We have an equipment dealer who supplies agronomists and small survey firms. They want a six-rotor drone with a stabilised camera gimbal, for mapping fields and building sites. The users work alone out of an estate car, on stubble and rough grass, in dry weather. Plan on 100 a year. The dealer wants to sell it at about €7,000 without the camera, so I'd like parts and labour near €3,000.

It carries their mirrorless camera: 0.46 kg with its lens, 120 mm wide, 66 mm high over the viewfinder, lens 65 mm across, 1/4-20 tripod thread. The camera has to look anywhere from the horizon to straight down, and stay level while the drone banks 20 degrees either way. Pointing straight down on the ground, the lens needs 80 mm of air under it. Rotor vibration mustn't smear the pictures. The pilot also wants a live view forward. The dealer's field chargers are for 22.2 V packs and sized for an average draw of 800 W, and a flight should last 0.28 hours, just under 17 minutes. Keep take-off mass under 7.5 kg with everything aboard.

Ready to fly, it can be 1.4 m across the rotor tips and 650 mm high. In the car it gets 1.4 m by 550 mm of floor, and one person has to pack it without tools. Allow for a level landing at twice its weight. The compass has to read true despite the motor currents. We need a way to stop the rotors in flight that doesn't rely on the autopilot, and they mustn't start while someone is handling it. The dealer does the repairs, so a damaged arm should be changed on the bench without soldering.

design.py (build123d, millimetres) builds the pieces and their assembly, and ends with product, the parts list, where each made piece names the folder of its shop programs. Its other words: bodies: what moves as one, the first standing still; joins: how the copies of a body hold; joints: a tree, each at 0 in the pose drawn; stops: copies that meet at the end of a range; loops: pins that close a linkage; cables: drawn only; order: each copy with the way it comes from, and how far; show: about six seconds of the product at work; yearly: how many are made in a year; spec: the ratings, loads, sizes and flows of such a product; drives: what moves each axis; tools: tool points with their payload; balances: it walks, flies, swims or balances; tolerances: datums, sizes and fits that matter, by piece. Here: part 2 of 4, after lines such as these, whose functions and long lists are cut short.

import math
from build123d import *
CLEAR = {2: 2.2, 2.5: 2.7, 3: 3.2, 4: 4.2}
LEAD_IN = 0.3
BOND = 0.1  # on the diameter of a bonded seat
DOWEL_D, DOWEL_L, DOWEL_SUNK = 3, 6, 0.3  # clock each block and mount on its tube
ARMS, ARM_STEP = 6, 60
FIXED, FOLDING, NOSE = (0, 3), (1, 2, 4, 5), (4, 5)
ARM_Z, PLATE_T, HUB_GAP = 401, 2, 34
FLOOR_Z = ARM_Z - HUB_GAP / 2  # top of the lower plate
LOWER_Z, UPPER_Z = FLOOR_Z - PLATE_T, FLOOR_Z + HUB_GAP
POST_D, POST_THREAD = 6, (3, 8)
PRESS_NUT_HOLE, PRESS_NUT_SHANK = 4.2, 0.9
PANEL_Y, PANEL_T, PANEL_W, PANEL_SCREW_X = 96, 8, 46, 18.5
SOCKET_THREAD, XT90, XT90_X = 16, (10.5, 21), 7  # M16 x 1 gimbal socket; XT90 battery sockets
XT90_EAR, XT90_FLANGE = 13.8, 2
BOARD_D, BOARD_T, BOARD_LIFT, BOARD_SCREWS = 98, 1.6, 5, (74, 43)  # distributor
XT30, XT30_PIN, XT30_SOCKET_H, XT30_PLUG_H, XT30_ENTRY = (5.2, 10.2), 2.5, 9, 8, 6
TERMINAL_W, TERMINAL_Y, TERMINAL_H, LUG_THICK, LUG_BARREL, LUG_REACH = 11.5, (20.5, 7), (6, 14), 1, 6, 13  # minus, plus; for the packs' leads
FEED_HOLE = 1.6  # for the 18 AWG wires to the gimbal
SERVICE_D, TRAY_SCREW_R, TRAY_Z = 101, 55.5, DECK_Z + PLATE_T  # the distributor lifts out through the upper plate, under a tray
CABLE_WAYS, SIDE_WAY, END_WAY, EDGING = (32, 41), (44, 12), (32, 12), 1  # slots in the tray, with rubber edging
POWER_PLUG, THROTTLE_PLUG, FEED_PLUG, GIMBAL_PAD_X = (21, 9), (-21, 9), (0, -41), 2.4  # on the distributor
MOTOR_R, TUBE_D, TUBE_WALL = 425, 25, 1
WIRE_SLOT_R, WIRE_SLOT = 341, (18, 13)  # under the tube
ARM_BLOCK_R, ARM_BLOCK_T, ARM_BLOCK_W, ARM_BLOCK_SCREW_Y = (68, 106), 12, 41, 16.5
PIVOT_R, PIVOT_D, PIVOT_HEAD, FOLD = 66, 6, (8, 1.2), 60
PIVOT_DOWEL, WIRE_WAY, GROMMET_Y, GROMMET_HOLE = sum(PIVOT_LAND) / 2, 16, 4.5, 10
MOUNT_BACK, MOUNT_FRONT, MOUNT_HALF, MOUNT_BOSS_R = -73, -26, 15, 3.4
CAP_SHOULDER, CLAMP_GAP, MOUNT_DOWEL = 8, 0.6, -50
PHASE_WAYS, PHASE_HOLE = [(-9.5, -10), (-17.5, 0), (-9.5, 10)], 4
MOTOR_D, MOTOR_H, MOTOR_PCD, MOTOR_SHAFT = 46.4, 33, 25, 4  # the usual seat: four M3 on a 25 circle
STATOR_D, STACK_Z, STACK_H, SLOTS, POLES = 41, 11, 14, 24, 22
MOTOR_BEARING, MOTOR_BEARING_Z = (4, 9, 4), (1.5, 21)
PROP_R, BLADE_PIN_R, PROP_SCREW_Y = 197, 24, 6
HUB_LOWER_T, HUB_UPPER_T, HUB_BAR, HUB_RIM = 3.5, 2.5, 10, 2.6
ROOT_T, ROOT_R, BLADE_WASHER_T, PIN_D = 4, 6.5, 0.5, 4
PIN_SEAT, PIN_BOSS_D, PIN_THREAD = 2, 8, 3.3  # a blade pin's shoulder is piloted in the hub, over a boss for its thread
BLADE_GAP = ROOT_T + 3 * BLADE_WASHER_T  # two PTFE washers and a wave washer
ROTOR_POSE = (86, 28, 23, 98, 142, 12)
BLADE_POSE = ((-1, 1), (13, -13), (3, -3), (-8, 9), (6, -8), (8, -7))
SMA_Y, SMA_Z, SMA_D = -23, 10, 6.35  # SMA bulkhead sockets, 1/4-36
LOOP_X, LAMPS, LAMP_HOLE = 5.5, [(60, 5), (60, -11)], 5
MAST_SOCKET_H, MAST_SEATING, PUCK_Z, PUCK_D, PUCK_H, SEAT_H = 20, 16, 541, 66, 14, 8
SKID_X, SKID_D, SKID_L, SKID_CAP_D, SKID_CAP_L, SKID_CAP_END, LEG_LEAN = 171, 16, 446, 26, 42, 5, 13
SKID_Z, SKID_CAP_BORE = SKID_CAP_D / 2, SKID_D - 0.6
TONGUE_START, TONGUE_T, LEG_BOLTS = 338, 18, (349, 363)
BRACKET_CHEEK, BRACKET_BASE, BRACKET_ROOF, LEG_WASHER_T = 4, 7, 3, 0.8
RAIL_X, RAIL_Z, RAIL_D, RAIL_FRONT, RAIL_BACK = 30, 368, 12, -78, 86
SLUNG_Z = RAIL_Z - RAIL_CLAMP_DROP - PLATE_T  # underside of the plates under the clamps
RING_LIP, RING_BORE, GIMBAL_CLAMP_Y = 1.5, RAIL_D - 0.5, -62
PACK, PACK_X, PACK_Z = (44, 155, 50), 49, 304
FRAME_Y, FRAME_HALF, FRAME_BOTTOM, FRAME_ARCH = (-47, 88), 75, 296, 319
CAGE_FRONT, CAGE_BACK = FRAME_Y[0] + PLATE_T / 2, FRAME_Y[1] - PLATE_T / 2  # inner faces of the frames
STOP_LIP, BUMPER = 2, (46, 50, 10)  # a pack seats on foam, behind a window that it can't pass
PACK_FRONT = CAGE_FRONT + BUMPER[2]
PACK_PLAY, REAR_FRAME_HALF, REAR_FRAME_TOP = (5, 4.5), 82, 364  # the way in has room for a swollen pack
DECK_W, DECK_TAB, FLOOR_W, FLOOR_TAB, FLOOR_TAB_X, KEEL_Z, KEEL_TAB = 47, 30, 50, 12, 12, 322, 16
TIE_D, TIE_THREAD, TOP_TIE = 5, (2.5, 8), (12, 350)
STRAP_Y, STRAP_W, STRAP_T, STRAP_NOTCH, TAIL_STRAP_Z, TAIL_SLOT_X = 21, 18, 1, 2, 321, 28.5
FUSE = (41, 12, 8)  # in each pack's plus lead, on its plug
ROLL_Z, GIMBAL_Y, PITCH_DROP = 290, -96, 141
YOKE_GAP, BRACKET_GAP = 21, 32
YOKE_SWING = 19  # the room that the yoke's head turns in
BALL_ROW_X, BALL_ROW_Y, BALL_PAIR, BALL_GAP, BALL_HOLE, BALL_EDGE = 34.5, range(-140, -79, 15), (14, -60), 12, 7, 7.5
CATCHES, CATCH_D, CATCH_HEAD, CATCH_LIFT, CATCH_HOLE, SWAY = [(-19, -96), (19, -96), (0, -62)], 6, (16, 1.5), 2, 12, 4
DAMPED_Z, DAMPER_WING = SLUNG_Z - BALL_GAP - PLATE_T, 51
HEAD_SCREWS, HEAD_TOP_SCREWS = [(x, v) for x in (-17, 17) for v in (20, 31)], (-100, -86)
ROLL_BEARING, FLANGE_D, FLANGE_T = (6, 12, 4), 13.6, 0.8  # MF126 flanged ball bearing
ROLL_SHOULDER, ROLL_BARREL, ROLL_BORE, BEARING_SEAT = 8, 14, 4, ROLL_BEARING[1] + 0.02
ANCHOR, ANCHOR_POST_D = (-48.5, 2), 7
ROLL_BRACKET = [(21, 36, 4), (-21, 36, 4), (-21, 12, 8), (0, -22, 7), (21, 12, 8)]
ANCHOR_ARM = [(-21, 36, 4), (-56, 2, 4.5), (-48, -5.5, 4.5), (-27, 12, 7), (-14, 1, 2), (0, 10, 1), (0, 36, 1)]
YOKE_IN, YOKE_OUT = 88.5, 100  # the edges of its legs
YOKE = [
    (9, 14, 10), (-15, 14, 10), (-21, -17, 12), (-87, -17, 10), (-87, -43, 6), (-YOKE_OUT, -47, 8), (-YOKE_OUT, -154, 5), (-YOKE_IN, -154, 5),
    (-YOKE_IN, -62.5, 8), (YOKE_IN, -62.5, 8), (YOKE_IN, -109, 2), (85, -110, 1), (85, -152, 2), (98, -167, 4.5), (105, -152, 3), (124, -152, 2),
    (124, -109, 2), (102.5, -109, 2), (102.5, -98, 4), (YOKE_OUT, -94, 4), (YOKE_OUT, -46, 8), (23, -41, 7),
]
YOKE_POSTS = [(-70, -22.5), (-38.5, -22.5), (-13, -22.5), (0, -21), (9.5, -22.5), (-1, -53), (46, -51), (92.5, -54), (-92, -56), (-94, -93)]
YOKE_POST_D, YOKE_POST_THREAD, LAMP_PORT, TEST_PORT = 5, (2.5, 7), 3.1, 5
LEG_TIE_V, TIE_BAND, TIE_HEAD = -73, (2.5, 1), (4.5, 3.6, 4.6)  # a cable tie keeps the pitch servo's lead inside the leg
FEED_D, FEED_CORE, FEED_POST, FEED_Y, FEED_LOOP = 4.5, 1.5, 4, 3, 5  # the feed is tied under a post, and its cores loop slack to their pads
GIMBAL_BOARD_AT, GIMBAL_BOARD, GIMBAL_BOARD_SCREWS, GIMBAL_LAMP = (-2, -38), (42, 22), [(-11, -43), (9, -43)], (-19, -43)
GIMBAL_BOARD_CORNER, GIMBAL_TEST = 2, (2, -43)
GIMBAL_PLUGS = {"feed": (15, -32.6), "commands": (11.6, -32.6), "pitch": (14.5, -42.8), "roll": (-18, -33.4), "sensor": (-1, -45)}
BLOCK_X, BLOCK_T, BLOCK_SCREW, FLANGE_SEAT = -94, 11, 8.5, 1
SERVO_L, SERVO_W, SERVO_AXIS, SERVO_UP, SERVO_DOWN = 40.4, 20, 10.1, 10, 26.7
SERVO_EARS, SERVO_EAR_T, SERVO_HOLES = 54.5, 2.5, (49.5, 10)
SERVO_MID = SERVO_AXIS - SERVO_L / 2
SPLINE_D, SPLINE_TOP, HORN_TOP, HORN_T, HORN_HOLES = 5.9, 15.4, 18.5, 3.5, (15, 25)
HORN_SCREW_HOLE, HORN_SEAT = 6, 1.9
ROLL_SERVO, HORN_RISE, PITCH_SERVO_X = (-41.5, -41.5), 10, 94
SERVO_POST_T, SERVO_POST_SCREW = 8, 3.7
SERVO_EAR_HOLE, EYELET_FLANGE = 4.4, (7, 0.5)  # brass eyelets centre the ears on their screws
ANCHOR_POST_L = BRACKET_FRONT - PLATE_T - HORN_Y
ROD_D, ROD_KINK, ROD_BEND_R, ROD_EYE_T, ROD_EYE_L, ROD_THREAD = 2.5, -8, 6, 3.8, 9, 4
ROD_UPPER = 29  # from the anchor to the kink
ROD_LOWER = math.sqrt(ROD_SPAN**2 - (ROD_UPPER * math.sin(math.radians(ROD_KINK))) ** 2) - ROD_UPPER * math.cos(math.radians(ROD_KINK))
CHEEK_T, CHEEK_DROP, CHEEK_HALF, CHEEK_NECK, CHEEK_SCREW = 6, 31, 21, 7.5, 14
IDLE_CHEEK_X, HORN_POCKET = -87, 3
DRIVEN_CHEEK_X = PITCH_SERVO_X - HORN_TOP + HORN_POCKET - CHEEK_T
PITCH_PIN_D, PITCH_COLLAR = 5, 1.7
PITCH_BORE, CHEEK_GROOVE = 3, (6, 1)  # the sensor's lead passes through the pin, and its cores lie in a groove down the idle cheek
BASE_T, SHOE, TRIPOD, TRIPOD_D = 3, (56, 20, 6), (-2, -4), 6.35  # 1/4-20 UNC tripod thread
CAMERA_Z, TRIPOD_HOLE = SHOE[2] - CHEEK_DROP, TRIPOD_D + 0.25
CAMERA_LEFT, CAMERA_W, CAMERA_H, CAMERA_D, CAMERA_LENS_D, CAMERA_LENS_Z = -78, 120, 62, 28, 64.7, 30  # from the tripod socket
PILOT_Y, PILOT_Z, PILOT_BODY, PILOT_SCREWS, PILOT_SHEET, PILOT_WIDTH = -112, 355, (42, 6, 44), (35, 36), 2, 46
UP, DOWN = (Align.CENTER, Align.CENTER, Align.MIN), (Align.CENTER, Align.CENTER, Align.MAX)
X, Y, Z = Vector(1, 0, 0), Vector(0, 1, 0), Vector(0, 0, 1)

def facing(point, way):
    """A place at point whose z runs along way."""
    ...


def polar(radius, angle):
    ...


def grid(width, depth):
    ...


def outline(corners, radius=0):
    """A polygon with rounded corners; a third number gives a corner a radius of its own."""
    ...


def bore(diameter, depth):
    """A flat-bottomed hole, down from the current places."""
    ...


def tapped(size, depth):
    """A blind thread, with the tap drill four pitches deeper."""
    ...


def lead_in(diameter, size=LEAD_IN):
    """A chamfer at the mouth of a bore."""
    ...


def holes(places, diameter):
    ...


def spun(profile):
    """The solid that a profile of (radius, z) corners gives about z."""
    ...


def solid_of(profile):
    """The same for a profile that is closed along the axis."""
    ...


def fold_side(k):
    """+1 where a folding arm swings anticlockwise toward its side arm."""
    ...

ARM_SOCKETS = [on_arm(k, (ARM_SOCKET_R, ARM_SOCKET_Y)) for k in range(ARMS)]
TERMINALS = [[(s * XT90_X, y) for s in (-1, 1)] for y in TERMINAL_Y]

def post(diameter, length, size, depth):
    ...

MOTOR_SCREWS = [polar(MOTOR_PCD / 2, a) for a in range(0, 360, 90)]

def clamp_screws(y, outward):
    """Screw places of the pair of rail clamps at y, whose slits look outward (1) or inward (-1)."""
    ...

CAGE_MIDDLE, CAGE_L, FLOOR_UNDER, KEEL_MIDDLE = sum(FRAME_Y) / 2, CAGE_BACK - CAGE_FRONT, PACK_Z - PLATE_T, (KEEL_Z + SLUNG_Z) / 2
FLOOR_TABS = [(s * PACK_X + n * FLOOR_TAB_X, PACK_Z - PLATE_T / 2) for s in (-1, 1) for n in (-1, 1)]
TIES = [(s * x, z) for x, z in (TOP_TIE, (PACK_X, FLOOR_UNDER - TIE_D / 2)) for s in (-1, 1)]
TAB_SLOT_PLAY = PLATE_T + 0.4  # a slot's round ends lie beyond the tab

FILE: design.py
def frame_outline(half):
    """Drawn upright, from its half at +x: y is the height above the floor."""
    with BuildSketch() as sketch:
        add(outline(half + [(-x, z, r) for x, z, r in half[::-1]]))
        with Locations((0, SLUNG_Z + PLATE_T / 2)):
            SlotOverall(DECK_TAB + TAB_SLOT_PLAY, PLATE_T + BOND, mode=Mode.SUBTRACT)
        with Locations((0, KEEL_MIDDLE)):
            SlotOverall(KEEL_TAB + TAB_SLOT_PLAY, PLATE_T + BOND, rotation=90, mode=Mode.SUBTRACT)
        holes(TIES, CLEAR[TIE_THREAD[0]])
    return sketch.sketch


def make_front_frame():
    top, inner = RAIL_Z - RAIL_D / 2 - 0.5, PACK_X - PACK[0] / 2 - 4
    with BuildPart() as frame:
        with BuildSketch():
            add(frame_outline([(inner, FRAME_ARCH, 14), (inner, FRAME_BOTTOM, 2), (FRAME_HALF, FRAME_BOTTOM, 3), (FRAME_HALF, top - 3.5, 4), (RAIL_X + 16, top, 4)]))
            with Locations(*[(s * PACK_X, PACK_Z + PACK[2] / 2) for s in (-1, 1)]):
                RectangleRounded(PACK[0] - 2 * STOP_LIP, PACK[2] - 2 * STOP_LIP, 2, mode=Mode.SUBTRACT)
            with Locations(*FLOOR_TABS):
                SlotOverall(FLOOR_TAB + TAB_SLOT_PLAY, PLATE_T + BOND, mode=Mode.SUBTRACT)
        extrude(amount=PLATE_T / 2, both=True)
    return frame.part


def make_rear_frame():
    inner = PACK_X - TAIL_SLOT_X - 4.5
    with BuildPart() as frame:
        with BuildSketch():
            add(frame_outline([(inner, FRAME_ARCH, 10), (inner, FRAME_BOTTOM, 2), (REAR_FRAME_HALF, FRAME_BOTTOM, 4), (REAR_FRAME_HALF, REAR_FRAME_TOP, 6)]))
            with Locations(*[(s * PACK_X, PACK_Z - 0.5) for s in (-1, 1)]):
                RectangleRounded(PACK[0] + PACK_PLAY[0], PACK[2] + PACK_PLAY[1], 2, align=(Align.CENTER, Align.MIN), mode=Mode.SUBTRACT)
            with Locations(*[(x, FLOOR_UNDER) for x, _ in FLOOR_TABS]):
                RectangleRounded(FLOOR_TAB + TAB_SLOT_PLAY, 3 * PLATE_T, 1.1, align=(Align.CENTER, Align.MIN), mode=Mode.SUBTRACT)
            with Locations(*[(s * PACK_X + n * TAIL_SLOT_X, TAIL_STRAP_Z) for s in (-1, 1) for n in (-1, 1)]):
                SlotOverall(STRAP_W + 3, PLATE_T + BOND, rotation=90, mode=Mode.SUBTRACT)
        extrude(amount=PLATE_T / 2, both=True)
    return frame.part


def make_cage_tie():
    return post(TIE_D, CAGE_L, *TIE_THREAD)


BUMPER_CORNER = 2


def make_pack_bumper():
    with BuildPart() as bumper:
        with BuildSketch():
            RectangleRounded(*BUMPER[:2], BUMPER_CORNER)
        extrude(amount=BUMPER[2])
    return bumper.part


# ---------------------------------------------------------------- gimbal

BALLS = [(s * x, y) for s in (-1, 1) for x, y in [*[(BALL_ROW_X, y) for y in BALL_ROW_Y], BALL_PAIR]]
DAMPER_HALF, DAMPER_FRONT, DAMPER_BACK = BALL_ROW_X + BALL_EDGE, BALL_ROW_Y[0] - BALL_EDGE, BALL_PAIR[1] + BALL_EDGE


def damper_outline(room, rear):
    """A fork that keeps so much room from the piloting camera's bracket; rear is the rest of its half at +x."""
    inner, crotch = PILOT_WIDTH / 2 + SWAY, PILOT_Y + PILOT_SHEET + room
    half = [(inner, crotch, 3), (inner, DAMPER_FRONT, 7), (DAMPER_HALF, DAMPER_FRONT, 7), *rear]
    with BuildSketch() as sketch:
        add(outline(half + [(-x, y, r) for x, y, r in half[::-1]]))
        holes(BALLS, BALL_HOLE)
    return sketch.sketch


def make_damper_top():
    """Its prongs widen toward their roots."""
    with BuildPart() as plate:
        with BuildSketch():
            add(damper_outline(1, [(DAMPER_WING, PILOT_Y, 20), (DAMPER_WING, DAMPER_BACK + 1, 4)]))
            holes(clamp_screws(GIMBAL_CLAMP_Y, 1), CLEAR[3])
            holes(CATCHES, CATCH_HOLE)
            holes([(0, y) for y in HEAD_TOP_SCREWS], 7)
        extrude(amount=PLATE_T)
    return plate.part


def make_damper_bottom():
    tail, step = BALL_PAIR[0] + BALL_EDGE, BALL_ROW_Y[-1] + BALL_EDGE
    with BuildPart() as plate:
        with BuildSketch():
            add(damper_outline(SWAY + 1, [(DAMPER_HALF, step, 7), (tail, step, 5), (tail, DAMPER_BACK, 7)]))
            holes([*CATCHES, *[(0, y) for y in HEAD_TOP_SCREWS]], CLEAR[3])
        extrude(amount=PLATE_T)
    return plate.part


CATCH_L = BALL_GAP + PLATE_T + CATCH_LIFT
CATCH_PIN = [(CATCH_D / 2 - LEAD_IN, 0), (CATCH_D / 2, LEAD_IN), (CATCH_D / 2, CATCH_L), (CATCH_HEAD[0] / 2, CATCH_L), (CATCH_HEAD[0] / 2, CATCH_L + CATCH_HEAD[1])]


def make_catch_pin():
    """Stands on the damped plate, and passes the upper one with room all round until the dampers are overstretched."""
    with BuildPart() as pin:
        add(solid_of(CATCH_PIN))
        with Locations(facing((0, 0, 0), -Z)):
            tapped(*POST_THREAD)
    return pin.part


def make_head_block():
    """Joins the roll brackets to the damped plate. Its z runs forward from the gimbal's middle."""
    top = DAMPED_Z - ROLL_Z
    half = [(21, 16, 2), (21, 35, 2), (6, 35, 3.2), (6, top, 0)]
    with BuildPart() as block:
        with BuildSketch():
            add(outline(half + [(-x, v, r) for x, v, r in half[::-1]]))
            Circle(YOKE_SWING, mode=Mode.SUBTRACT)
            with Locations((0, 27)):
                SlotOverall(25, 11, mode=Mode.SUBTRACT)
        extrude(amount=BRACKET_GAP / 2, both=True)
        with Locations((0, 39, BRACKET_GAP / 2)):
            Box(20, top, SWAY + 3, align=(Align.CENTER, Align.MIN, Align.MAX), mode=Mode.SUBTRACT)  # clears the piloting camera's bracket
        with Locations(*[facing((x, v, s * BRACKET_GAP / 2), s * Z) for x, v in HEAD_SCREWS for s in (-1, 1)]):
            tapped(2.5, 7)
        with Locations(*[facing((0, top, GIMBAL_Y - y), Y) for y in HEAD_TOP_SCREWS]):
            tapped(3, 7)
    return block.part


def roll_bracket(front):
    with BuildPart() as plate:
        with BuildSketch():
            add(outline(ROLL_BRACKET))
            if front:
                add(outline(ANCHOR_ARM))
                holes([ANCHOR], CLEAR[3])
            holes(HEAD_SCREWS, CLEAR[2.5])
            Circle(BEARING_SEAT / 2, mode=Mode.SUBTRACT)
        extrude(amount=PLATE_T)
    return plate.part


def make_front_bracket():
    return roll_bracket(True)


def make_rear_bracket():
    return roll_bracket(False)


SERVO_EAR_HOLES = [(SERVO_MID + x, y) for x, y in grid(*SERVO_HOLES)]
ROLL_EARS = [(ROLL_SERVO[0] + x, ROLL_SERVO[1] + y) for x, y in SERVO_EAR_HOLES]
PITCH_EARS = [-PITCH_DROP - SERVO_MID + s * SERVO_HOLES[0] / 2 for s in (-1, 1)]  # heights of the lower and upper ear's holes
YOKE_SCREWS = [
    *YOKE_POSTS,
    *[(BLOCK_X, s * BLOCK_SCREW - PITCH_DROP) for s in (-1, 1)],
    *[(PITCH_SERVO_X + SERVO_POST_T / 2, v + s * SERVO_POST_SCREW) for v, s in zip(PITCH_EARS, (-1, 1))],
]


def yoke_plate(front):
    with BuildPart() as plate:
        with BuildSketch():
            add(outline(YOKE))
            holes(YOKE_SCREWS, CLEAR[2.5])
            Circle((ROLL_SHOULDER + BOND) / 2, mode=Mode.SUBTRACT)
            with Locations((ROLL_SERVO[0] + SERVO_MID, ROLL_SERVO[1])):  # the servo comes out to the rear, ears and all
                RectangleRounded((SERVO_L if front else SERVO_EARS) + 0.6, SERVO_W + 0.6, 1.2, mode=Mode.SUBTRACT)
            if front:
                holes(ROLL_EARS, CLEAR[3])
                holes(GIMBAL_BOARD_SCREWS, CLEAR[2])
                holes([GIMBAL_LAMP], LAMP_PORT)
                holes([GIMBAL_TEST], TEST_PORT)  # to the board's test pads
            else:
                with Locations(GIMBAL_BOARD_AT):
                    RectangleRounded(36, 17, 4, mode=Mode.SUBTRACT)  # to the board's plugs
        extrude(amount=PLATE_T)
    return plate.part


def make_front_yoke():
    return yoke_plate(True)


def make_rear_yoke():
    return yoke_plate(False)


def make_yoke_post():
    return post(YOKE_POST_D, YOKE_GAP, *YOKE_POST_THREAD)


ROLL_SEAT = BRACKET_GAP / 2 - FLANGE_T  # where the bearings' inner faces stand
JOURNAL_R, ROLL_END = (ROLL_BEARING[0] + 0.006) / 2, ROLL_SEAT + ROLL_BEARING[2]  # k5, a light press in the bearing
ROLL_SHAFT = [
    (ROLL_BARREL / 2, YOKE_GAP / 2), (ROLL_SHOULDER / 2, YOKE_GAP / 2), (ROLL_SHOULDER / 2, ROLL_SEAT - LEAD_IN), (ROLL_SHOULDER / 2 - LEAD_IN, ROLL_SEAT),
    (JOURNAL_R, ROLL_SEAT), (JOURNAL_R, ROLL_END - LEAD_IN), (JOURNAL_R - LEAD_IN, ROLL_END),
]


def make_roll_shaft():
    with BuildPart() as shaft:
        add(solid_of([(r, -z) for r, z in ROLL_SHAFT[::-1]] + ROLL_SHAFT))
        Hole(ROLL_BORE / 2)
    return shaft.part


def make_anchor_post():
    with BuildPart() as part:
        Cylinder(ANCHOR_POST_D / 2, ANCHOR_POST_L, align=UP)
        chamfer(part.edges().filter_by(GeomType.CIRCLE), LEAD_IN)
        Hole(3 / 2)
    return part.part


def make_pushrod():
    """From the anchor's end down -y to the kink, which is the origin, and on to the horn."""
    ends = ROD_EYE_L - ROD_THREAD
    with BuildPart() as rod:
        with BuildLine() as path:
            FilletPolyline((0, ROD_UPPER - ends), (0, 0), polar(ROD_LOWER - ends, 270 - ROD_KINK), radius=ROD_BEND_R)
        with BuildSketch(Plane.XZ.offset(ends - ROD_UPPER)):
            Circle(ROD_D / 2)
        sweep(path=path.wire())
    return rod.part


def make_servo_post():
    """Takes one ear of the pitch servo at -x; z runs from plate to plate."""
    with BuildPart() as part:
        with Locations((0, -4, 0)):
            Box(SERVO_POST_T, 4 + SERVO_POST_SCREW + 3.3, YOKE_GAP, align=(Align.MIN, Align.MIN, Align.CENTER))
        with Locations(*[facing((0, 0, z), -X) for z in (-SERVO_HOLES[1] / 2, SERVO_HOLES[1] / 2)]):
            bore(3, SERVO_POST_T)
        with Locations(*[facing((SERVO_POST_T / 2, SERVO_POST_SCREW, s * YOKE_GAP / 2), s * Z) for s in (-1, 1)]):
            tapped(2.5, 7)
    return part.part


def make_bearing_block():
    with BuildPart() as block:
        with BuildSketch(Plane.YZ):
            RectangleRounded(2 * BLOCK_SCREW + 7, YOKE_GAP, 1)
            Circle(BEARING_SEAT / 2, mode=Mode.SUBTRACT)
        extrude(amount=BLOCK_T / 2, both=True)
        with Locations(facing((BLOCK_T / 2, 0, 0), X)):
            bore(FLANGE_D + 0.4, FLANGE_SEAT)
        with Locations(facing((BLOCK_T / 2 - FLANGE_SEAT, 0, 0), X)):
            lead_in(BEARING_SEAT)
        with Locations(*[facing((0, v, s * YOKE_GAP / 2), s * Z) for v in (-BLOCK_SCREW, BLOCK_SCREW) for s in (-1, 1)]):
            tapped(2.5, 7)
    return block.part


STUB_R, COLLAR_R, PIN_START, PIN_END = (PITCH_PIN_D - 0.04) / 2, 3.7, CHEEK_GROOVE[1] - CHEEK_T, PITCH_COLLAR + ROLL_BEARING[2] + 0.5
PITCH_PIN = [
    (STUB_R - LEAD_IN, PIN_START), (STUB_R, PIN_START + LEAD_IN), (STUB_R, 0), (COLLAR_R, 0), (COLLAR_R, PITCH_COLLAR),
    (JOURNAL_R, PITCH_COLLAR), (JOURNAL_R, PIN_END - LEAD_IN), (JOURNAL_R - LEAD_IN, PIN_END),
]


def make_pitch_pin():
    """Bonded into the idle cheek at -z; the journal carries the bearing."""
    with BuildPart() as pin:
        add(solid_of(PITCH_PIN))
        Hole(PITCH_BORE / 2)
        with Locations(facing((0, 0, PIN_START), -Z), facing((0, 0, PIN_END), Z)):
            lead_in(PITCH_BORE)
    return pin.part


def horn_outline(play=0):
    with BuildSketch() as sketch:
        with Locations((HORN_HOLES[1] / 2, 0)):
            SlotCenterToCenter(HORN_HOLES[1], 8 + play)
        Circle(5 + play / 2)
    return sketch.sketch


def cheek(driven):
    """Drawn with the pitch axis along z and its foot toward -y."""
    half = [(CHEEK_NECK, 0, 0), (CHEEK_NECK, -17, 12), (CHEEK_HALF, 7 - CHEEK_DROP, 5), (CHEEK_HALF, -CHEEK_DROP, 0)]
    with BuildPart() as part:
        with BuildSketch():
            add(outline(half + [(-x, y, r) for x, y, r in half[::-1]]))
            Circle(CHEEK_NECK)
            if driven:
                holes([(0, -r) for r in HORN_HOLES], CLEAR[3])
            Circle((HORN_SCREW_HOLE if driven else PITCH_PIN_D) / 2, mode=Mode.SUBTRACT)
        extrude(amount=CHEEK_T)
        if driven:
            with BuildSketch(Plane.XY.offset(CHEEK_T)):
                add(horn_outline(0.1), rotation=-90)
            extrude(amount=-HORN_POCKET, mode=Mode.SUBTRACT)
        else:
            with BuildSketch(Plane.XY.offset(CHEEK_T)):
                with Locations((0, -CHEEK_DROP / 2)):
                    SlotCenterToCenter(CHEEK_DROP, CHEEK_GROOVE[0], rotation=90)
            extrude(amount=-CHEEK_GROOVE[1], mode=Mode.SUBTRACT)
            with Locations(facing((0, 0, 0), -Z)):
                lead_in(PITCH_PIN_D)
        with Locations(*[facing((x, -CHEEK_DROP, CHEEK_T / 2), -Y) for x in (-CHEEK_SCREW, CHEEK_SCREW)]):
            tapped(2.5, 6)
    return part.part


def make_idle_cheek():
    return cheek(False)


def make_driven_cheek():
    return cheek(True)


BASE_SCREWS = [(x + CHEEK_T / 2, y) for x in (IDLE_CHEEK_X, DRIVEN_CHEEK_X) for y in (-CHEEK_SCREW, CHEEK_SCREW)]


def make_cradle_base():
    left, right = IDLE_CHEEK_X, DRIVEN_CHEEK_X + CHEEK_T
    with BuildPart() as base:
        with BuildSketch():
            add(outline([(left, CHEEK_HALF), (left, -CHEEK_HALF), (-48, -32, 20), (40, -32, 20), (right, -CHEEK_HALF), (right, CHEEK_HALF)], 1.5))
            holes(BASE_SCREWS, CLEAR[2.5])
            with Locations(TRIPOD):
                SlotCenterToCenter(40, TRIPOD_HOLE, mode=Mode.SUBTRACT)  # balances the camera sideways
            with Locations((-8, -15.5), (-8, -24.5)):
                SlotOverall(84, 5, mode=Mode.SUBTRACT)
        extrude(amount=-BASE_T)
    return base.part


def make_camera_shoe():
    with BuildPart() as shoe:  # lifts the lens clear of the base
        with BuildSketch():
            RectangleRounded(SHOE[0], SHOE[1] - 4, 4)
            Circle(TRIPOD_HOLE / 2, mode=Mode.SUBTRACT)
        extrude(amount=SHOE[2])
    return shoe.part


def on_gimbal_board(place):
    """The board's parts look to the rear."""
    return GIMBAL_BOARD_AT[0] - place[0], place[1] - GIMBAL_BOARD_AT[1]


def make_gimbal_board():
    with BuildPart() as board:
        with BuildSketch():
            RectangleRounded(*GIMBAL_BOARD, GIMBAL_BOARD_CORNER)
            holes(map(on_gimbal_board, GIMBAL_BOARD_SCREWS), CLEAR[2])
            with Locations(on_gimbal_board(GIMBAL_PLUGS["feed"])):
                holes([(0, -GIMBAL_PAD_X), (0, GIMBAL_PAD_X)], FEED_HOLE)
        extrude(amount=BOARD_T)
    return board.part


PILOT_FLANGE, PILOT_CABLE_Z, PILOT_CABLE_D = -90, 10, 7


def make_pilot_bracket():
    """Bent from sheet; its origin is on the front face, behind the lens."""
    t, top, low, back = PILOT_SHEET, LOWER_Z - PILOT_Z, -PILOT_BODY[2] / 2, PILOT_FLANGE - PILOT_Y
    with BuildPart() as bracket:
        with BuildSketch(Plane.YZ):
            add(outline([(0, low), (t, low), (t, top - t, t), (back, top - t), (back, top), (0, top, 2 * t)]))
        extrude(amount=PILOT_WIDTH / 2, both=True)
        with Locations(*[facing((x, t, z), Y) for x, z in grid(*PILOT_SCREWS)]):
            bore(2, t)
        with Locations(facing((0, t, PILOT_CABLE_Z), Y)):
            bore(PILOT_CABLE_D, t)
        with Locations(*[(x, -PANEL_Y - PILOT_Y, top) for x in (-PANEL_SCREW_X, PANEL_SCREW_X)]):
            bore(CLEAR[3] + 0.2, t)
    return bracket.part


# ---------------------------------------------------------------- bought parts

def screw(size, length, head_d, head_h, key, domed):
    """The origin is under the head."""
    r, tip = size / 2, 0.12 * size
    crown = [(head_d / 2, 0.2 * head_h), (0.42 * head_d, 0.65 * head_h), (0.27 * head_d, head_h)] if domed else [(head_d / 2, 0.9 * head_h), (0.45 * head_d, head_h)]
    with BuildPart() as part:
        add(spun([(0, -length), (r - tip, -length), (r, tip - length), (r, 0), (head_d / 2, 0), *crown, (0, head_h)]))
        with BuildSketch(Plane.XY.offset(head_h)):
            RegularPolygon(key / 2, 6, major_radius=False)
        extrude(amount=-0.55 * head_h, mode=Mode.SUBTRACT)
    return part.part


def cap_screw(size, length):
    head_d, key = {2: (3.8, 1.5), 2.5: (4.5, 2), 3: (5.5, 2.5), 4: (7, 3)}[size]
    return screw(size, length, head_d, size, key, False)


def button_screw(size, length):
    return screw(size, length, *{2.5: (4.7, 1.4, 1.5), 3: (5.7, 1.65, 2), 4: (7.6, 2.2, 2.5)}[size], True)


def shoulder_screw(shoulder):
    """A 4 mm shoulder, a low head and a short M3 thread."""
    with BuildPart() as part:
        add(screw(3, shoulder + PIN_THREAD, 7, 1.8, 2, True))
        Cylinder(PIN_D / 2 - 0.01, shoulder, align=DOWN)
    return part.part


def make_dowel():
    return solid_of([(DOWEL_D / 2 - LEAD_IN, 0), (DOWEL_D / 2, LEAD_IN), (DOWEL_D / 2, DOWEL_L - LEAD_IN), (DOWEL_D / 2 - LEAD_IN, DOWEL_L)])


def make_set_screw():
    with BuildPart() as part:
        add(spun([(0, -3), (1.15, -3), (1.5, -2.65), (1.5, 0), (0, 0)]))
        with BuildSketch():
            RegularPolygon(0.75, 6, major_radius=False)
        extrude(amount=-1.5, mode=Mode.SUBTRACT)
    return part.part


def hexagon(flats, height, hole):
    with BuildPart() as part:
        with BuildSketch():
            RegularPolygon(flats / 2, 6, major_radius=False)
            Circle(hole / 2, mode=Mode.SUBTRACT)
        extrude(amount=height)
    return part.part


def lock_nut(size):
    flats, metal, height = {3: (5.5, 2.4, 4), 4: (7, 3.2, 5)}[size]
    with BuildPart() as nut:
        add(hexagon(flats, metal, size))
        add(spun([(size / 2, metal), (0.47 * flats, metal), (0.4 * flats, height), (size / 2, height)]))
    return nut.part


def ring(inside, outside, height, start=0):
    return spun([(inside / 2, start), (outside / 2, start), (outside / 2, start + height), (inside / 2, start + height)])


def press_nut(size):
    return spun([(size / 2, -PRESS_NUT_SHANK), (PRESS_NUT_HOLE / 2, -PRESS_NUT_SHANK), (PRESS_NUT_HOLE / 2, 0), (3.15, 0), (3.15, 1.5), (size / 2, 1.5)])


def grommet(inside, hole, outside, grip, flange):
    """The panel lies between z = 0 and -grip."""
    a, b, c = inside / 2, hole / 2, outside / 2
    return spun([(a, flange), (c, flange), (c, 0), (b, 0), (b, -grip), (c, -grip), (c, -grip - flange), (a, -grip - flange)])


def edging(slot, panel, whole):
    """Rubber edging in a slot of a panel; whole is the panel with a lip's thickness on both faces."""
    length, width = slot
    with BuildPart() as lips:
        with BuildSketch():
            SlotOverall(length + 2 * EDGING, width + 2 * EDGING)
            SlotOverall(length, width, mode=Mode.SUBTRACT)
        extrude(amount=-TUBE_D)
        add(panel, mode=Mode.INTERSECT)
    with BuildPart() as part:
        with BuildSketch():
            SlotOverall(length + 2 * EDGING, width + 2 * EDGING)
            SlotOverall(length - 2 * EDGING, width - 2 * EDGING, mode=Mode.SUBTRACT)
        extrude(amount=-TUBE_D)
        add(whole, mode=Mode.INTERSECT)
        add(lips.part, mode=Mode.SUBTRACT)
    return part.part


def tray_edging(slot):
    """Its upper lip's top lies on z = 0."""
    return edging(slot, ring(1, TRAY_SCREW_R, PLATE_T, -EDGING - PLATE_T), ring(1, TRAY_SCREW_R, PLATE_T + 2 * EDGING, -2 * EDGING - PLATE_T))


def make_arm_edging():
    """Follows the underside of a tube that runs along x."""
    along, bore_d = facing((-TUBE_D, 0, 0), X), TUBE_D - 2 * TUBE_WALL
    return edging(WIRE_SLOT, along * ring(bore_d, TUBE_D, 2 * TUBE_D), along * ring(bore_d - 2 * EDGING, TUBE_D + 2 * EDGING, 2 * TUBE_D))


def make_arm_bush():
    """Lines the mouth of a side arm, which lies on z = 0."""
    inside = TUBE_D / 2 - TUBE_WALL
    return spun([(inside - 1.5, -4), (inside, -4), (inside, 0), (TUBE_D / 2, 0), (TUBE_D / 2, 1.5), (inside - 1.5, 1.5, 1)])


def make_eyelet():
    """Its flange lies on z = 0."""
    r, (flange, thick) = SERVO_EAR_HOLE / 2 - 0.05, EYELET_FLANGE
    return spun([(CLEAR[3] / 2, 0.1 - SERVO_EAR_T), (r, 0.1 - SERVO_EAR_T), (r, 0), (flange / 2, 0), (flange / 2, thick), (CLEAR[3] / 2, thick)])


WAVE_SQUEEZE, LARGE_WASHER_T = 0.2, 0.8


def make_wave_washer():
    """Its waves are drawn as the ring that they fill, at its free height"""
    return ring(PIN_D + 0.3, 9, BLADE_WASHER_T + WAVE_SQUEEZE)


def make_damper_ball():
    neck, lip = BALL_HOLE / 2, 5
    half = [(6.6, 0, 4), (lip, BALL_GAP / 2 - 1), (lip, BALL_GAP / 2), (neck, BALL_GAP / 2), (neck, BALL_GAP / 2 + PLATE_T), (lip, BALL_GAP / 2 + PLATE_T), (lip - 0.6, BALL_GAP / 2 + PLATE_T + 1.5), (2, BALL_GAP / 2 + PLATE_T + 1.5), (2, BALL_GAP / 2 - 1)]
    return spun(half + [(5, 0)] + [(r, -z) for r, z in half[:0:-1]])


def make_flanged_outer():
    """Its flange's free face lies on z = 0."""
    _, outside, width = ROLL_BEARING
    return spun([(4.05, 0), (FLANGE_D / 2, 0), (FLANGE_D / 2, FLANGE_T), (outside / 2, FLANGE_T), (outside / 2, width), (4.05, width)])


def make_motor_base():
    _, seat, width = MOTOR_BEARING
    low, high = MOTOR_BEARING_Z
    with BuildPart() as base:
        add(spun([
            (seat / 2, 0), (21.5, 0), (21.5, 4.6), (22.4, 5.2), (22.4, 7.8), (20.6, 7.8), (20.6, 4), (8, 4), (8, STACK_Z), (6.5, STACK_Z), (6.5, high + width),
            (seat / 2, high + width), (seat / 2, high), (4, high), (4, low + width), (seat / 2, low + width),
        ]))
        with Locations(*[(x, y, 4) for x, y in MOTOR_SCREWS]):
            bore(3, 4)
        with Locations(*[(x, y, 4) for x, y in [*PHASE_WAYS[::2], *[(-x, y) for x, y in PHASE_WAYS[::2]]]]):
            bore(9, 4)
        with Locations((*PHASE_WAYS[1], 4)):
            bore(5, 4)
        with Locations((0, 0, 1)):
            with PolarLocations(22, 4):
                Box(2.6, 13, 5.4, align=UP, mode=Mode.SUBTRACT)
        with Locations((0, 0, 4)):
            with PolarLocations(21.5, 4, start_angle=45):
                Box(5, 8, 2.4, align=UP, mode=Mode.SUBTRACT)
    return base.part


def stator_outline():
    with BuildSketch() as sketch:
        Circle(STATOR_D / 2)
        Circle(STATOR_D / 2 - 1, mode=Mode.SUBTRACT)
        with PolarLocations(STATOR_D / 2, SLOTS, start_angle=180 / SLOTS):
            Rectangle(3, 1.3, mode=Mode.SUBTRACT)
        with PolarLocations(15.5, SLOTS):
            Rectangle(8.6, 1.6)
        Circle(12)
        Circle(6.5, mode=Mode.SUBTRACT)
    return sketch.sketch


def make_motor_stator():
    with BuildPart() as stator:
        with BuildSketch(Plane.XY.offset(STACK_Z)):
            add(stator_outline())
        extrude(amount=STACK_H)
    return stator.part


def make_motor_winding():
    """A coil round each tooth, and the ring of their connections below."""
    with BuildPart() as coil:
        for r, width in ((12.2, 3), (19.2, 4.6)):
            with BuildSketch(Plane.YZ.offset(r)):
                with Locations((0, STACK_Z + STACK_H / 2)):
                    Rectangle(width, STACK_H + width)
                    chamfer(vertices(), width / 4)
        loft()
        with Locations((15.5, 0, STACK_Z)):
            Box(10, 1.6, STACK_H, align=UP, mode=Mode.SUBTRACT)
    with BuildPart() as winding:
        with PolarLocations(0, SLOTS):
            add(coil.part)
        add(ring(26, 36, 1.8, STACK_Z - 2.6))
    return winding.part


def make_motor_magnets():
    with BuildPart() as magnets:
        add(ring(STATOR_D + 0.8, MOTOR_D - 2, STACK_H + 1, STACK_Z - 1))
        with Locations((0, 0, STACK_Z)):
            with PolarLocations(STATOR_D / 2 + 1, POLES):
                Box(3, 1.2, STACK_H, align=UP, mode=Mode.SUBTRACT)
    return magnets.part


BELL_RIM = 27


def make_motor_ring():
    return ring(MOTOR_D - 2, MOTOR_D, BELL_RIM - 8.4, 8.4)

def make_motor_cap():
    r, bearing_top = MOTOR_D / 2, MOTOR_BEARING_Z[1] + MOTOR_BEARING[2]
    with BuildPart() as cap:
        add(spun([
            (MOTOR_SHAFT / 2, bearing_top), (2.7, bearing_top), (2.7, 27.5), (10, 27.5), (12, 29.5), (20.4, 27.8), (20.4, BELL_RIM), (r, BELL_RIM),
            (r, 28.6), (r - 1.5, 29.8), (10, MOTOR_H), (MOTOR_SHAFT / 2, MOTOR_H),
        ]))
        with BuildSketch(Plane.XY.offset(BELL_RIM)):
            Circle(20.2)
            Circle(10.4, mode=Mode.SUBTRACT)
            with PolarLocations(0, 2, start_angle=60, angular_range=180):
                Rectangle(MOTOR_D, 8, mode=Mode.SUBTRACT)
            with PolarLocations(15.5, 4, start_angle=60):
                Rectangle(8, 1.4)
        extrude(amount=MOTOR_H, mode=Mode.SUBTRACT)
        with Locations((0, -PROP_SCREW_Y, MOTOR_H), (0, PROP_SCREW_Y, MOTOR_H)):
            bore(3, 5.5)
    return cap.part


CIRCLIP_Z = MOTOR_BEARING_Z[0] - 0.6


def make_motor_shaft():
    r, low = MOTOR_SHAFT / 2, MOTOR_BEARING_Z[0]
    return spun([(0, 0.2), (r, 0.2), (r, CIRCLIP_Z), (1.6, CIRCLIP_Z), (1.6, low), (r, low), (r, MOTOR_H + 3.7), (r - LEAD_IN, MOTOR_H + 4), (0, MOTOR_H + 4)])


def make_motor_circlip():
    with BuildPart() as clip:
        add(ring(3.2, 5.6, 0.6, CIRCLIP_Z))
        with Locations((2.5, 0, 0)):
            Box(3, 2.4, 4, mode=Mode.SUBTRACT)
    return clip.part


ESC_BACK, ESC_FRONT, ESC_Z = -84, -24, -20.5


def make_speed_controller():
    """Sleeved; it is taped under the mount's saddle."""
    top = -MOUNT_HALF
    with BuildPart() as unit:
        with BuildSketch(Plane.XZ):
            add(outline([(ESC_BACK, top, 0), (ESC_BACK, top - 8.5, 3), (ESC_BACK + 10, top - 12, 10), (ESC_BACK + 30, top - 10.5, 30), (ESC_FRONT - 5, top - 11, 4), (ESC_FRONT, top - 8, 2), (ESC_FRONT, top, 0)]))
        extrude(amount=14, both=True)
        with BuildSketch(Plane.YZ.offset(ESC_BACK)):
            add(outline([(-13.5, top + 1, 0), (-13.5, top - 12.5, 5), (13.5, top - 12.5, 5), (13.5, top + 1, 0)]))
        extrude(amount=ESC_FRONT - ESC_BACK, mode=Mode.INTERSECT)
    return unit.part


def case(width, depth, height, corner=2, edge=0.8):
    with BuildPart() as part:
        with BuildSketch():
            RectangleRounded(width, depth, corner)
        extrude(amount=height)
        chamfer(part.edges().group_by(Axis.Z)[-1], edge)
    return part.part


def module(width, depth, height, sockets):
    """A cased unit, with a plain rectangular socket at each (place, outward direction)."""
    with BuildPart() as part:
        add(case(width, depth, height))
        for place, way in sockets:
            with Locations(Plane(origin=place, x_dir=Z.cross(way), z_dir=way)):
                Box(7, 3.6, 2 * PORT_DEPTH, mode=Mode.SUBTRACT)
    return part.part


AUTOPILOT, PAD, PAD_CORNER, PADS = (44, 66, 15), (12, 12, 3), 2, grid(26, 46)
PORT_STEP, PORT_Z, PORT_DEPTH, RADIO_PORT = 12, 10, 1.2, 6
RADIO, RADIO_X, RADIO_Y = (22, 30, 10), 52, (-23, 22)


def make_autopilot():
    sides = [((s * AUTOPILOT[0] / 2, n * PORT_STEP, PORT_Z), s * X) for s in (-1, 1) for n in range(-2, 3)]
    ends = [((n * PORT_STEP, s * AUTOPILOT[1] / 2, PORT_Z), s * Y) for s in (-1, 1) for n in range(-1, 2)]
    return module(*AUTOPILOT, sides + ends)


def make_radio():
    return module(*RADIO, [((-RADIO[0] / 2, s * RADIO_PORT, RADIO_PORT), -X) for s in (-1, 1)])


def make_foam_pad():
    with BuildPart() as pad:
        with BuildSketch():
            RectangleRounded(*PAD[:2], PAD_CORNER)
        extrude(amount=PAD[2])
    return pad.part


def make_puck():
    r = PUCK_D / 2
    with BuildPart() as puck:
        with BuildSketch(Plane.XZ):
            with BuildLine():
                Polyline((0, PUCK_H), (0, 0), (r - 6, 0))
                ThreePointArc((r - 6, 0), (r - 0.3, 4.5), (r - 2.5, 9))
                RadiusArc((r - 2.5, 9), (0, PUCK_H), -96)
            make_face()
        revolve(axis=Axis.Z)
    return puck.part


def panel_stud(body_d, body_l, stud_l):
    """A 1/4-36 threaded bush through a wall at z = 0, with its body behind."""
    with BuildPart() as part:
        Cylinder(SMA_D / 2, stud_l, align=UP)
        Cylinder(body_d / 2, body_l, align=DOWN)
    return part.part


SMA_STUD, NUT_T = 8.5, 1.8


def make_antenna_socket():
    return panel_stud(9, 1.5, SMA_STUD)


def make_arming_button():
    with BuildPart() as button:
        add(panel_stud(9.5, 11, 6))
        with Locations((0, 0, 6)):
            Cylinder(2.6, 3.5, align=UP)
    return button.part


def make_lamp():
    return spun([(0, -7), ((LAMP_HOLE - BOND) / 2, -7), ((LAMP_HOLE - BOND) / 2, 0), (3, 0), (3, 1.5), (1.6, 2), (1.6, 4.5, 1.4), (0, 4.5)])


ANTENNA_SEAT = 4.2  # from the wall's inner face to the coupling nut


def coupling():
    with BuildPart() as nut:
        add(hexagon(8, 7, SMA_D))
        with Locations((0, 0, SMA_STUD - ANTENNA_SEAT)):
            Cylinder(3.4, 7 - SMA_STUD + ANTENNA_SEAT, align=UP)
    return nut.part


def make_rod_antenna():
    """Its knuckle is folded, so that the rod hangs along +x of this frame."""
    reach = 40
    with BuildPart() as antenna:
        add(coupling())
        add(spun([(0, 6), (4, 6), (5.2, 9), (5.2, 27), (3.4, 30), (3.4, reach), (0, reach)]))
        with Locations(facing((0, 0, reach), X)):
            add(spun([(0, -6), (5.8, -6, 2.5), (6, 80), (4.2, 112), (2.4, 116), (2.2, 175, 1.5), (0, 175)]))
    return antenna.part


def make_short_antenna():
    """The same for 2.4 GHz; its rod hangs clear behind the hub plates."""
    reach = 45
    with BuildPart() as antenna:
        add(coupling())
        add(spun([(0, 6), (4, 6), (4.6, 9), (4.6, 32), (3, 35), (3, reach), (0, reach)]))
        with Locations(facing((0, 0, reach), X)):
            add(spun([(0, -5), (4.6, -5, 2), (4.6, 20), (3.4, 72, 2), (0, 72)]))
    return antenna.part


CLOVER_AT, CLOVER_BEND = (47, 0, 53), (2, 0, 29)


def make_cloverleaf():
    """A stiff lead, bent down along +x of this frame, with three wire lobes."""
    way = (Vector(CLOVER_AT) - Vector(CLOVER_BEND)).normalized()
    with BuildPart() as antenna:
        with BuildLine() as lead:
            FilletPolyline((0, 0, 6), (0, 0, CLOVER_BEND[2]), CLOVER_AT, radius=14)
        with BuildSketch(Plane.XY.offset(6)):
            Circle(2.3)
        sweep(path=lead.wire())
        add(coupling())
        with Locations(facing(CLOVER_AT, way)):
            Cylinder(3.2, 8)
            with PolarLocations(7.5, 3):
                Torus(6.2, 0.55, rotation=(45, 0, 0))
    return antenna.part


SOCKET_FLANGE = 3


def make_gimbal_socket():
    return spun([(0, -13), (SOCKET_THREAD / 2, -13), (SOCKET_THREAD / 2, 0), (11, 0), (11, SOCKET_FLANGE - 1), (9.5, SOCKET_FLANGE + 1), (6, SOCKET_FLANGE + 1), (6, -6), (0, -6)])


PLUG_L, BOOT_L, BOOT_BEND = 30, 36, 40


def make_gimbal_plug():
    with BuildPart() as plug:
        add(spun([(0, -6), (6, -6), (6, SOCKET_FLANGE + 1), (9, SOCKET_FLANGE + 1), (9, 10), (7.2, 13), (7, PLUG_L - 2), (5.8, PLUG_L + 2), (0, PLUG_L + 2)]))
        with Locations(Pos(0, 0, PLUG_L) * Rot(0, BOOT_BEND, 0)):
            add(spun([(0, -4), (5.2, -4), (5.2, 6), (4.2, BOOT_L, 1), (0, BOOT_L)]))
    return plug.part


def make_battery_socket():
    with BuildPart() as socket:
        with BuildSketch(Plane.XY.offset(-PANEL_T - 8)):
            RectangleRounded(*XT90, 2.2)
        extrude(amount=PANEL_T + 8)
        with BuildSketch():
            RectangleRounded(XT90[0] + 2.5, HUB_GAP - 0.5, 3)
            holes([(0, -XT90_EAR), (0, XT90_EAR)], CLEAR[2.5])
        extrude(amount=XT90_FLANGE)
        with BuildSketch(Plane.XY.offset(XT90_FLANGE)):
            RectangleRounded(XT90[0] - 2, XT90[1] - 2, 1.2)
        extrude(amount=-9, mode=Mode.SUBTRACT)
    return socket.part


def make_battery_plug():
    with BuildPart() as plug:
        with BuildSketch(Plane.XY.offset(XT90_FLANGE)):
            RectangleRounded(*XT90, 2.2)
        extrude(amount=XT90_PLUG)
        with BuildSketch(Plane.XY.offset(XT90_FLANGE)):
            RectangleRounded(XT90[0] - 1.96, XT90[1] - 1.96, 1.2)
        extrude(amount=-9)
    return plug.part


XT90_PIN, XT90_PLUG, SENSOR_Y = 5.5, 16, 76


def xt30_outline(inset=0):
    """Two bevelled corners key it."""
    x, y = XT30[0] / 2 - inset, XT30[1] / 2 - inset
    return outline([(-x, -y), (x, -y), (x, y - 1.2), (x - 1.2, y), (1.2 - x, y), (-x, y - 1.2)])


def make_arm_socket():
    with BuildPart() as socket:
        extrude(xt30_outline(), amount=XT30_SOCKET_H - XT30_ENTRY)
        extrude(xt30_outline(0.6), amount=XT30_SOCKET_H)
    return socket.part


def make_arm_plug():
    with BuildPart() as plug:
        with BuildSketch(Plane.XY.offset(XT30_SOCKET_H + XT30_PLUG_H)):
            add(xt30_outline())
        extrude(amount=-XT30_PLUG_H - XT30_ENTRY)
        extrude(xt30_outline(0.62), amount=XT30_SOCKET_H, mode=Mode.SUBTRACT)
    return plug.part


def terminal(height):
    with BuildPart() as part:
        add(case(TERMINAL_W, TERMINAL_W, height, 0.5, 0.3))
        with Locations((0, 0, height)):
            bore(4, TERMINAL_H[0])
    return part.part


def make_ring_lug():
    """Its barrel lies along +y."""
    with BuildPart() as lug:
        with BuildSketch():
            Circle(4)
            Rectangle(4, LUG_REACH - 4, align=(Align.CENTER, Align.MIN))
            Circle(4.3 / 2, mode=Mode.SUBTRACT)
        extrude(amount=LUG_THICK)
        with Locations(facing((0, LUG_REACH, LUG_BARREL / 2 + 0.2), Y)):
            Cylinder(LUG_BARREL / 2, 7, align=DOWN)
    return lug.part


def make_current_sensor():
    """Hangs under the upper plate, round both plus leads."""
    drop = HUB_GAP / 2 - XT90_PIN
    with BuildPart() as sensor:
        with BuildSketch(Plane.XZ):
            Rectangle(26, drop + 6, align=(Align.CENTER, Align.MAX))
            with Locations((0, -drop)):
                SlotCenterToCenter(2 * XT90_X, 6, mode=Mode.SUBTRACT)
        extrude(amount=4, both=True)
    return sensor.part


def make_battery():
    with BuildPart() as pack:
        Box(*PACK, align=(Align.CENTER, Align.MIN, Align.MIN))
        fillet(pack.edges(), 2.5)
    return pack.part


def make_pack_fuse():
    """Sleeved, with its two lugs; it lies on z = 0."""
    return case(*FUSE, 3, 1.5)


def make_strap():
    """Round the pack, its floor and the tie under it."""
    half, notch, low, t = PACK[0] / 2, FLOOR_W / 2 - STRAP_NOTCH, -PLATE_T - TIE_D, STRAP_T
    inside = [(1, low), (notch, -PLATE_T), (notch, 0), (half, PACK[2] - 2), (half - 2, PACK[2])]
    outside = [(1, low - t), (notch + t, -PLATE_T - t), (notch + t, 0), (half + t, PACK[2] - 1.5), (half - 1.5, PACK[2] + t)]
    with BuildPart() as strap:
        with BuildSketch(Plane.XZ):
            add(outline(outside + [(-x, z) for x, z in outside[::-1]]))
            add(outline(inside + [(-x, z) for x, z in inside[::-1]]), mode=Mode.SUBTRACT)
        extrude(amount=STRAP_W / 2, both=True)
    return strap.part


PACK_BACK = PACK_FRONT + PACK[1]


def make_tail_strap():
    """Round the pack's tail, in through the rear frame's window, and back through a slot on each side."""
    side, slot, end, t = PACK[0] / 2, TAIL_SLOT_X - STRAP_T / 2, PACK_BACK - 8, STRAP_T
    half = [
        (side, PACK_BACK), (side, CAGE_BACK - t), (slot + t, CAGE_BACK - t), (slot + t, end), (slot, end), (slot, CAGE_BACK), (side + t, CAGE_BACK), (side + t, PACK_BACK + t),
    ]
    with BuildPart() as strap:
        extrude(outline(half + [(-x, y) for x, y in half[::-1]]), amount=STRAP_W / 2, both=True)
    return strap.part


def make_cable_tie():
    """Closed round a leg of the yoke, with its head to the rear."""
    (width, thick), across, deep = TIE_BAND, YOKE_OUT - YOKE_IN, YOKE_GAP + 2 * PLATE_T
    with BuildPart() as tie:
        with BuildSketch():
            RectangleRounded(across + 2 * thick, deep + 2 * thick, thick)
            Rectangle(across, deep, mode=Mode.SUBTRACT)
        extrude(amount=width / 2, both=True)
        with Locations((0, deep / 2, 0)):
            Box(*TIE_HEAD, align=(Align.CENTER, Align.MIN, Align.CENTER))
    return tie.part


def make_feed_tie():
    """Closed at 45 degrees round a post and the feed that crosses under it, with its head on top."""
    (width, thick), deep, r = TIE_BAND, YOKE_POST_D + FEED_D, YOKE_POST_D / 2
    across = YOKE_POST_D * math.sqrt(2) + width
    with BuildPart() as tie:
        with BuildSketch():
            RectangleRounded(across + 2 * thick, deep + 2 * thick, r + thick)
            RectangleRounded(across, deep, r, mode=Mode.SUBTRACT)
        extrude(amount=width / 2, both=True)
        with Locations((0, deep / 2, 0)):
            Box(*TIE_HEAD, align=(Align.CENTER, Align.MIN, Align.CENTER))
    return tie.part


def make_servo_case():
    with BuildPart() as servo:
        with BuildSketch(Plane.XY.offset(-SERVO_DOWN)):
            with Locations((SERVO_MID, 0)):
                RectangleRounded(SERVO_L, SERVO_W, 1.2)
        extrude(amount=SERVO_UP + SERVO_DOWN)
        with BuildSketch():
            with Locations((SERVO_MID, 0)):
                RectangleRounded(SERVO_EARS, SERVO_W, 1.6)
            holes(SERVO_EAR_HOLES, SERVO_EAR_HOLE)
        extrude(amount=SERVO_EAR_T)
        with BuildSketch(Plane.XY.offset(SERVO_UP)):
            Circle(6.5)
            with Locations((-8, 0)):
                Circle(5)
        extrude(amount=1.6)
        with Locations((0, 0, SERVO_UP + 1.6)):
            bore(SPLINE_D + 0.1, 6)
    return servo.part


def make_servo_output():
    with BuildPart() as output:
        add(solid_of([(SPLINE_D / 2, SERVO_UP - 4.4), (SPLINE_D / 2, SPLINE_TOP)]))  # its 25 teeth are drawn plain
        with Locations((0, 0, SPLINE_TOP)):
            bore(3, 6)
    return output.part


def make_servo_horn():
    with BuildPart() as horn:
        with BuildSketch(Plane.XY.offset(HORN_TOP)):
            add(horn_outline())
            holes([(r, 0) for r in HORN_HOLES], 3)
        extrude(amount=-HORN_T)
        add(ring(SPLINE_D, 10, 3.3, SPLINE_TOP - 3.3))
        with Locations(facing((0, 0, SPLINE_TOP), Z)):
            bore(SPLINE_D, 3.3)
        with Locations((0, 0, HORN_TOP)):
            bore(HORN_SCREW_HOLE, HORN_SEAT)
        Hole(CLEAR[3] / 2)
    return horn.part


def make_rod_eye():
    with BuildPart() as eye:
        Cylinder(3.6, ROD_EYE_T)
        with Locations(facing((2.5, 0, 0), X)):
            Cylinder(1.85, ROD_EYE_L - 2.5, align=UP)
        Hole(PIN_D / 2 + 0.02)
        with Locations(facing((ROD_EYE_L, 0, 0), X)):
            bore(ROD_D, ROD_THREAD + 1.5)
    return eye.part


def make_gimbal_lamp():
    with BuildPart() as lamp:
        add(spun([(0, -1), (1.9, -1), (1.9, 0), (1.5, 0), (1.5, 4, 1.4), (0, 4)]))
        with GridLocations(2.54, 0, 2, 1):
            Cylinder(0.25, 5, align=DOWN)
    return lamp.part


BAYONET_R = 25  # its three lugs are drawn as one rim


def make_camera():
    """Mirrorless body; the origin is its tripod socket, and it looks toward -y."""
    left, right, front, back = CAMERA_LEFT, CAMERA_LEFT + CAMERA_W, -CAMERA_D / 2, CAMERA_D / 2
    with BuildPart() as camera:
        with BuildSketch():
            add(outline([(left, back, 6), (left, front, 4), (right, front, 5), (right, back, 4)]))
        extrude(amount=CAMERA_H)
        chamfer(camera.edges().filter_by(Plane.XY), 1.2)
        with BuildPart() as grip:
            with BuildSketch():
                add(outline([(left + 0.5, 0, 0), (left + 0.5, front - 17, 13), (left + 31, front - 17, 9), (left + 34, 0, 0)]))
            extrude(amount=CAMERA_H - 5)
            chamfer(grip.edges().group_by(Axis.Z)[-1].filter_by(lambda e: e.center().Y < -1), 3)
        with BuildSketch(Plane.XZ.offset(front + 1)):
            add(outline([(8, CAMERA_H - 2, 0), (14, CAMERA_H + 4, 4), (right - 5, CAMERA_H + 4, 2), (right - 3, CAMERA_H - 2, 0)]))  # viewfinder
        extrude(amount=CAMERA_D - 4)
        with Locations((right - 18, back, CAMERA_H - 7)):
            Box(30, 14, 19)  # eyecup
        with Locations((-16, back, 25)):
            Box(76, 5, 44)  # screen
        with Locations((-1, 0, CAMERA_H)):
            Box(19, 19, 4, mode=Mode.SUBTRACT)  # accessory shoe
        with Locations((-25, 1, CAMERA_H)):
            Box(22, 20, 0.8)  # flash
        with Locations((left + 10, 3, CAMERA_H - 1), (left + 30, 2, CAMERA_H - 1)):
            Cylinder(8.2, 4, align=UP)  # dials
        with Locations((left + 17, front - 7, CAMERA_H - 6)):
            Cylinder(6.5, 3, align=UP)  # power ring and shutter button
            Cylinder(3.8, 4.5, align=UP)
        with Locations((right, -2, CAMERA_H - 14)):
            Box(6, 3, 9)  # strap lug
        with Locations(facing((0, front, CAMERA_LENS_Z), -Y)):
            add(spun([(BAYONET_R, 0), (30.5, 0), (30.5, 6), (BAYONET_R - 2, 6), (BAYONET_R - 2, 4.5), (BAYONET_R, 4.5)]))  # lens mount
        with Locations(facing((-33, front, 12), -Y), facing((-35, front, CAMERA_H - 9), -Y)):
            Cylinder(3, 3)  # lens release and focus lamp
        with Locations(facing((0, 0, 0), -Z)):
            bore(TRIPOD_D, 6)
    return camera.part


LENS_START, LENS_L, LENS_RECESS = CAMERA_D / 2 + 6, 30, 5


def make_camera_lens():
    r = CAMERA_LENS_D / 2
    return spun([
        (0, -3), (BAYONET_R - 0.1, -3), (BAYONET_R - 0.1, -1.5), (BAYONET_R - 2, -1.5), (BAYONET_R - 2, 0), (r - 2, 0), (r - 1, 3), (r - 1, 12), (r - 1.8, 12), (r - 1.8, 13), (r, 13), (r, 25), (r - 0.8, 25), (r - 0.8, LENS_L - 1), (r - 2, LENS_L),
        (26.5, LENS_L), (26.5, LENS_L - 1), (21, LENS_L - 1), (20.2, LENS_L - 2.5), (11, LENS_L - LENS_RECESS), (11, LENS_L - LENS_RECESS - 1), (0, LENS_L - LENS_RECESS - 1),
    ])


def front_glass(radius):
    return spun([(0, 0), (radius, 0), (radius, 1), (radius / 2, 2, 2 * radius), (0, 2)])


TRIPOD_THREAD = BASE_T + SHOE[2] + 4.5


def make_camera_screw():
    return screw(TRIPOD_D, TRIPOD_THREAD, 13, 3.4, 4, True)


def make_pilot_camera():
    """A board camera in an open case; z runs forward from its back."""
    width, depth, height = PILOT_BODY
    with BuildPart() as camera:
        with BuildSketch():
            RectangleRounded(width, height, 3)
            holes(grid(*PILOT_SCREWS), CLEAR[2])
        extrude(amount=depth)
        add(spun([(0, depth), (14, depth), (14, depth + 4), (12, depth + 5), (12, depth + 10), (13, depth + 10), (13, depth + 17), (11.5, depth + 18), (7, depth + 18), (7, depth + 15), (0, depth + 15)]))
    return camera.part


# ---------------------------------------------------------------- places

def flip(x, y, z):
    return facing((x, y, z), -Z)


def above(places, z):
    return [Pos(x, y, z) for x, y in places]


def below(places, z):
    return [flip(x, y, z) for x, y in places]


def gimbal(x, v, y, way=-1):
    """A place on the gimbal, across and up from the roll axis; its z runs forward (-1) or back (1)."""
    return Plane(origin=(x, y, ROLL_Z + v), x_dir=-way * X, z_dir=way * Y).location


ARM = [Rot(0, 0, k * ARM_STEP) * Pos(0, 0, ARM_Z) for k in range(ARMS)]
MOUNT = [a * Pos(MOTOR_R, 0, 0) for a in ARM]
MOTOR = [m * Pos(0, 0, PLATE_T) for m in MOUNT]
BELL = [m * Rot(0, 0, ROTOR_POSE[k] - k * ARM_STEP) for k, m in enumerate(MOTOR)]
PROP = [b * Pos(0, 0, MOTOR_H) for b in BELL]
PIN = [[p * Rot(0, 0, 180 * j) * Pos(BLADE_PIN_R, 0, HUB_LOWER_T) for j in (0, 1)] for p in PROP]
BLADE = [[pin * Rot(0, 0, lag) * Pos(0, 0, BLADE_WASHER_T + ROOT_T / 2) for pin, lag in zip(pins, lags)] for pins, lags in zip(PIN, BLADE_POSE)]
PIVOT_BLOCKS = [ARM[k] * Pos(PIVOT_R, 0, 0) * Rot(90 - 90 * fold_side(k), 0, 0) for k in FOLDING]
ARM_BLOCKS = [ARM[k] * Pos(r, 0, 0) for k in FIXED for r in ARM_BLOCK_R]
DOWELS = [
    *[m * Pos(MOUNT_DOWEL, 0, DOWEL_SUNK - MOUNT_HALF) for m in MOUNT], *[b * Pos(0, 0, DOWEL_SUNK - HUB_GAP / 2) for b in ARM_BLOCKS],
    *[ARM[k] * Pos(PIVOT_R + PIVOT_DOWEL, 0, DOWEL_SUNK - HUB_GAP / 2) for k in FOLDING],
]
BOARD_TOP = FLOOR_Z + BOARD_LIFT + BOARD_T
XT30S = [Pos(*at, BOARD_TOP) * Rot(0, 0, k * ARM_STEP + 90 - 90 * fold_side(k)) for k, at in enumerate(ARM_SOCKETS)]
RING_LUGS = [at for places, height in zip(TERMINALS, TERMINAL_H) for at in above(places, BOARD_TOP + height)]
XT90_BACK = PANEL_Y + PANEL_T / 2 + XT90_FLANGE + XT90_PLUG
BRIDGE_TOP = HUB_LOWER_T + BLADE_GAP + HUB_UPPER_T
SIDES = [Rot(0, 0, 0), Rot(0, 0, 180)]
LEG = [Pos(SKID_X, 0, SKID_Z) * Rot(0, -LEG_LEAN, 0), Pos(-SKID_X, 0, SKID_Z) * Rot(0, LEG_LEAN, 0)]
CHEEK_FACE = TONGUE_T / 2 + 0.05 + BRACKET_CHEEK
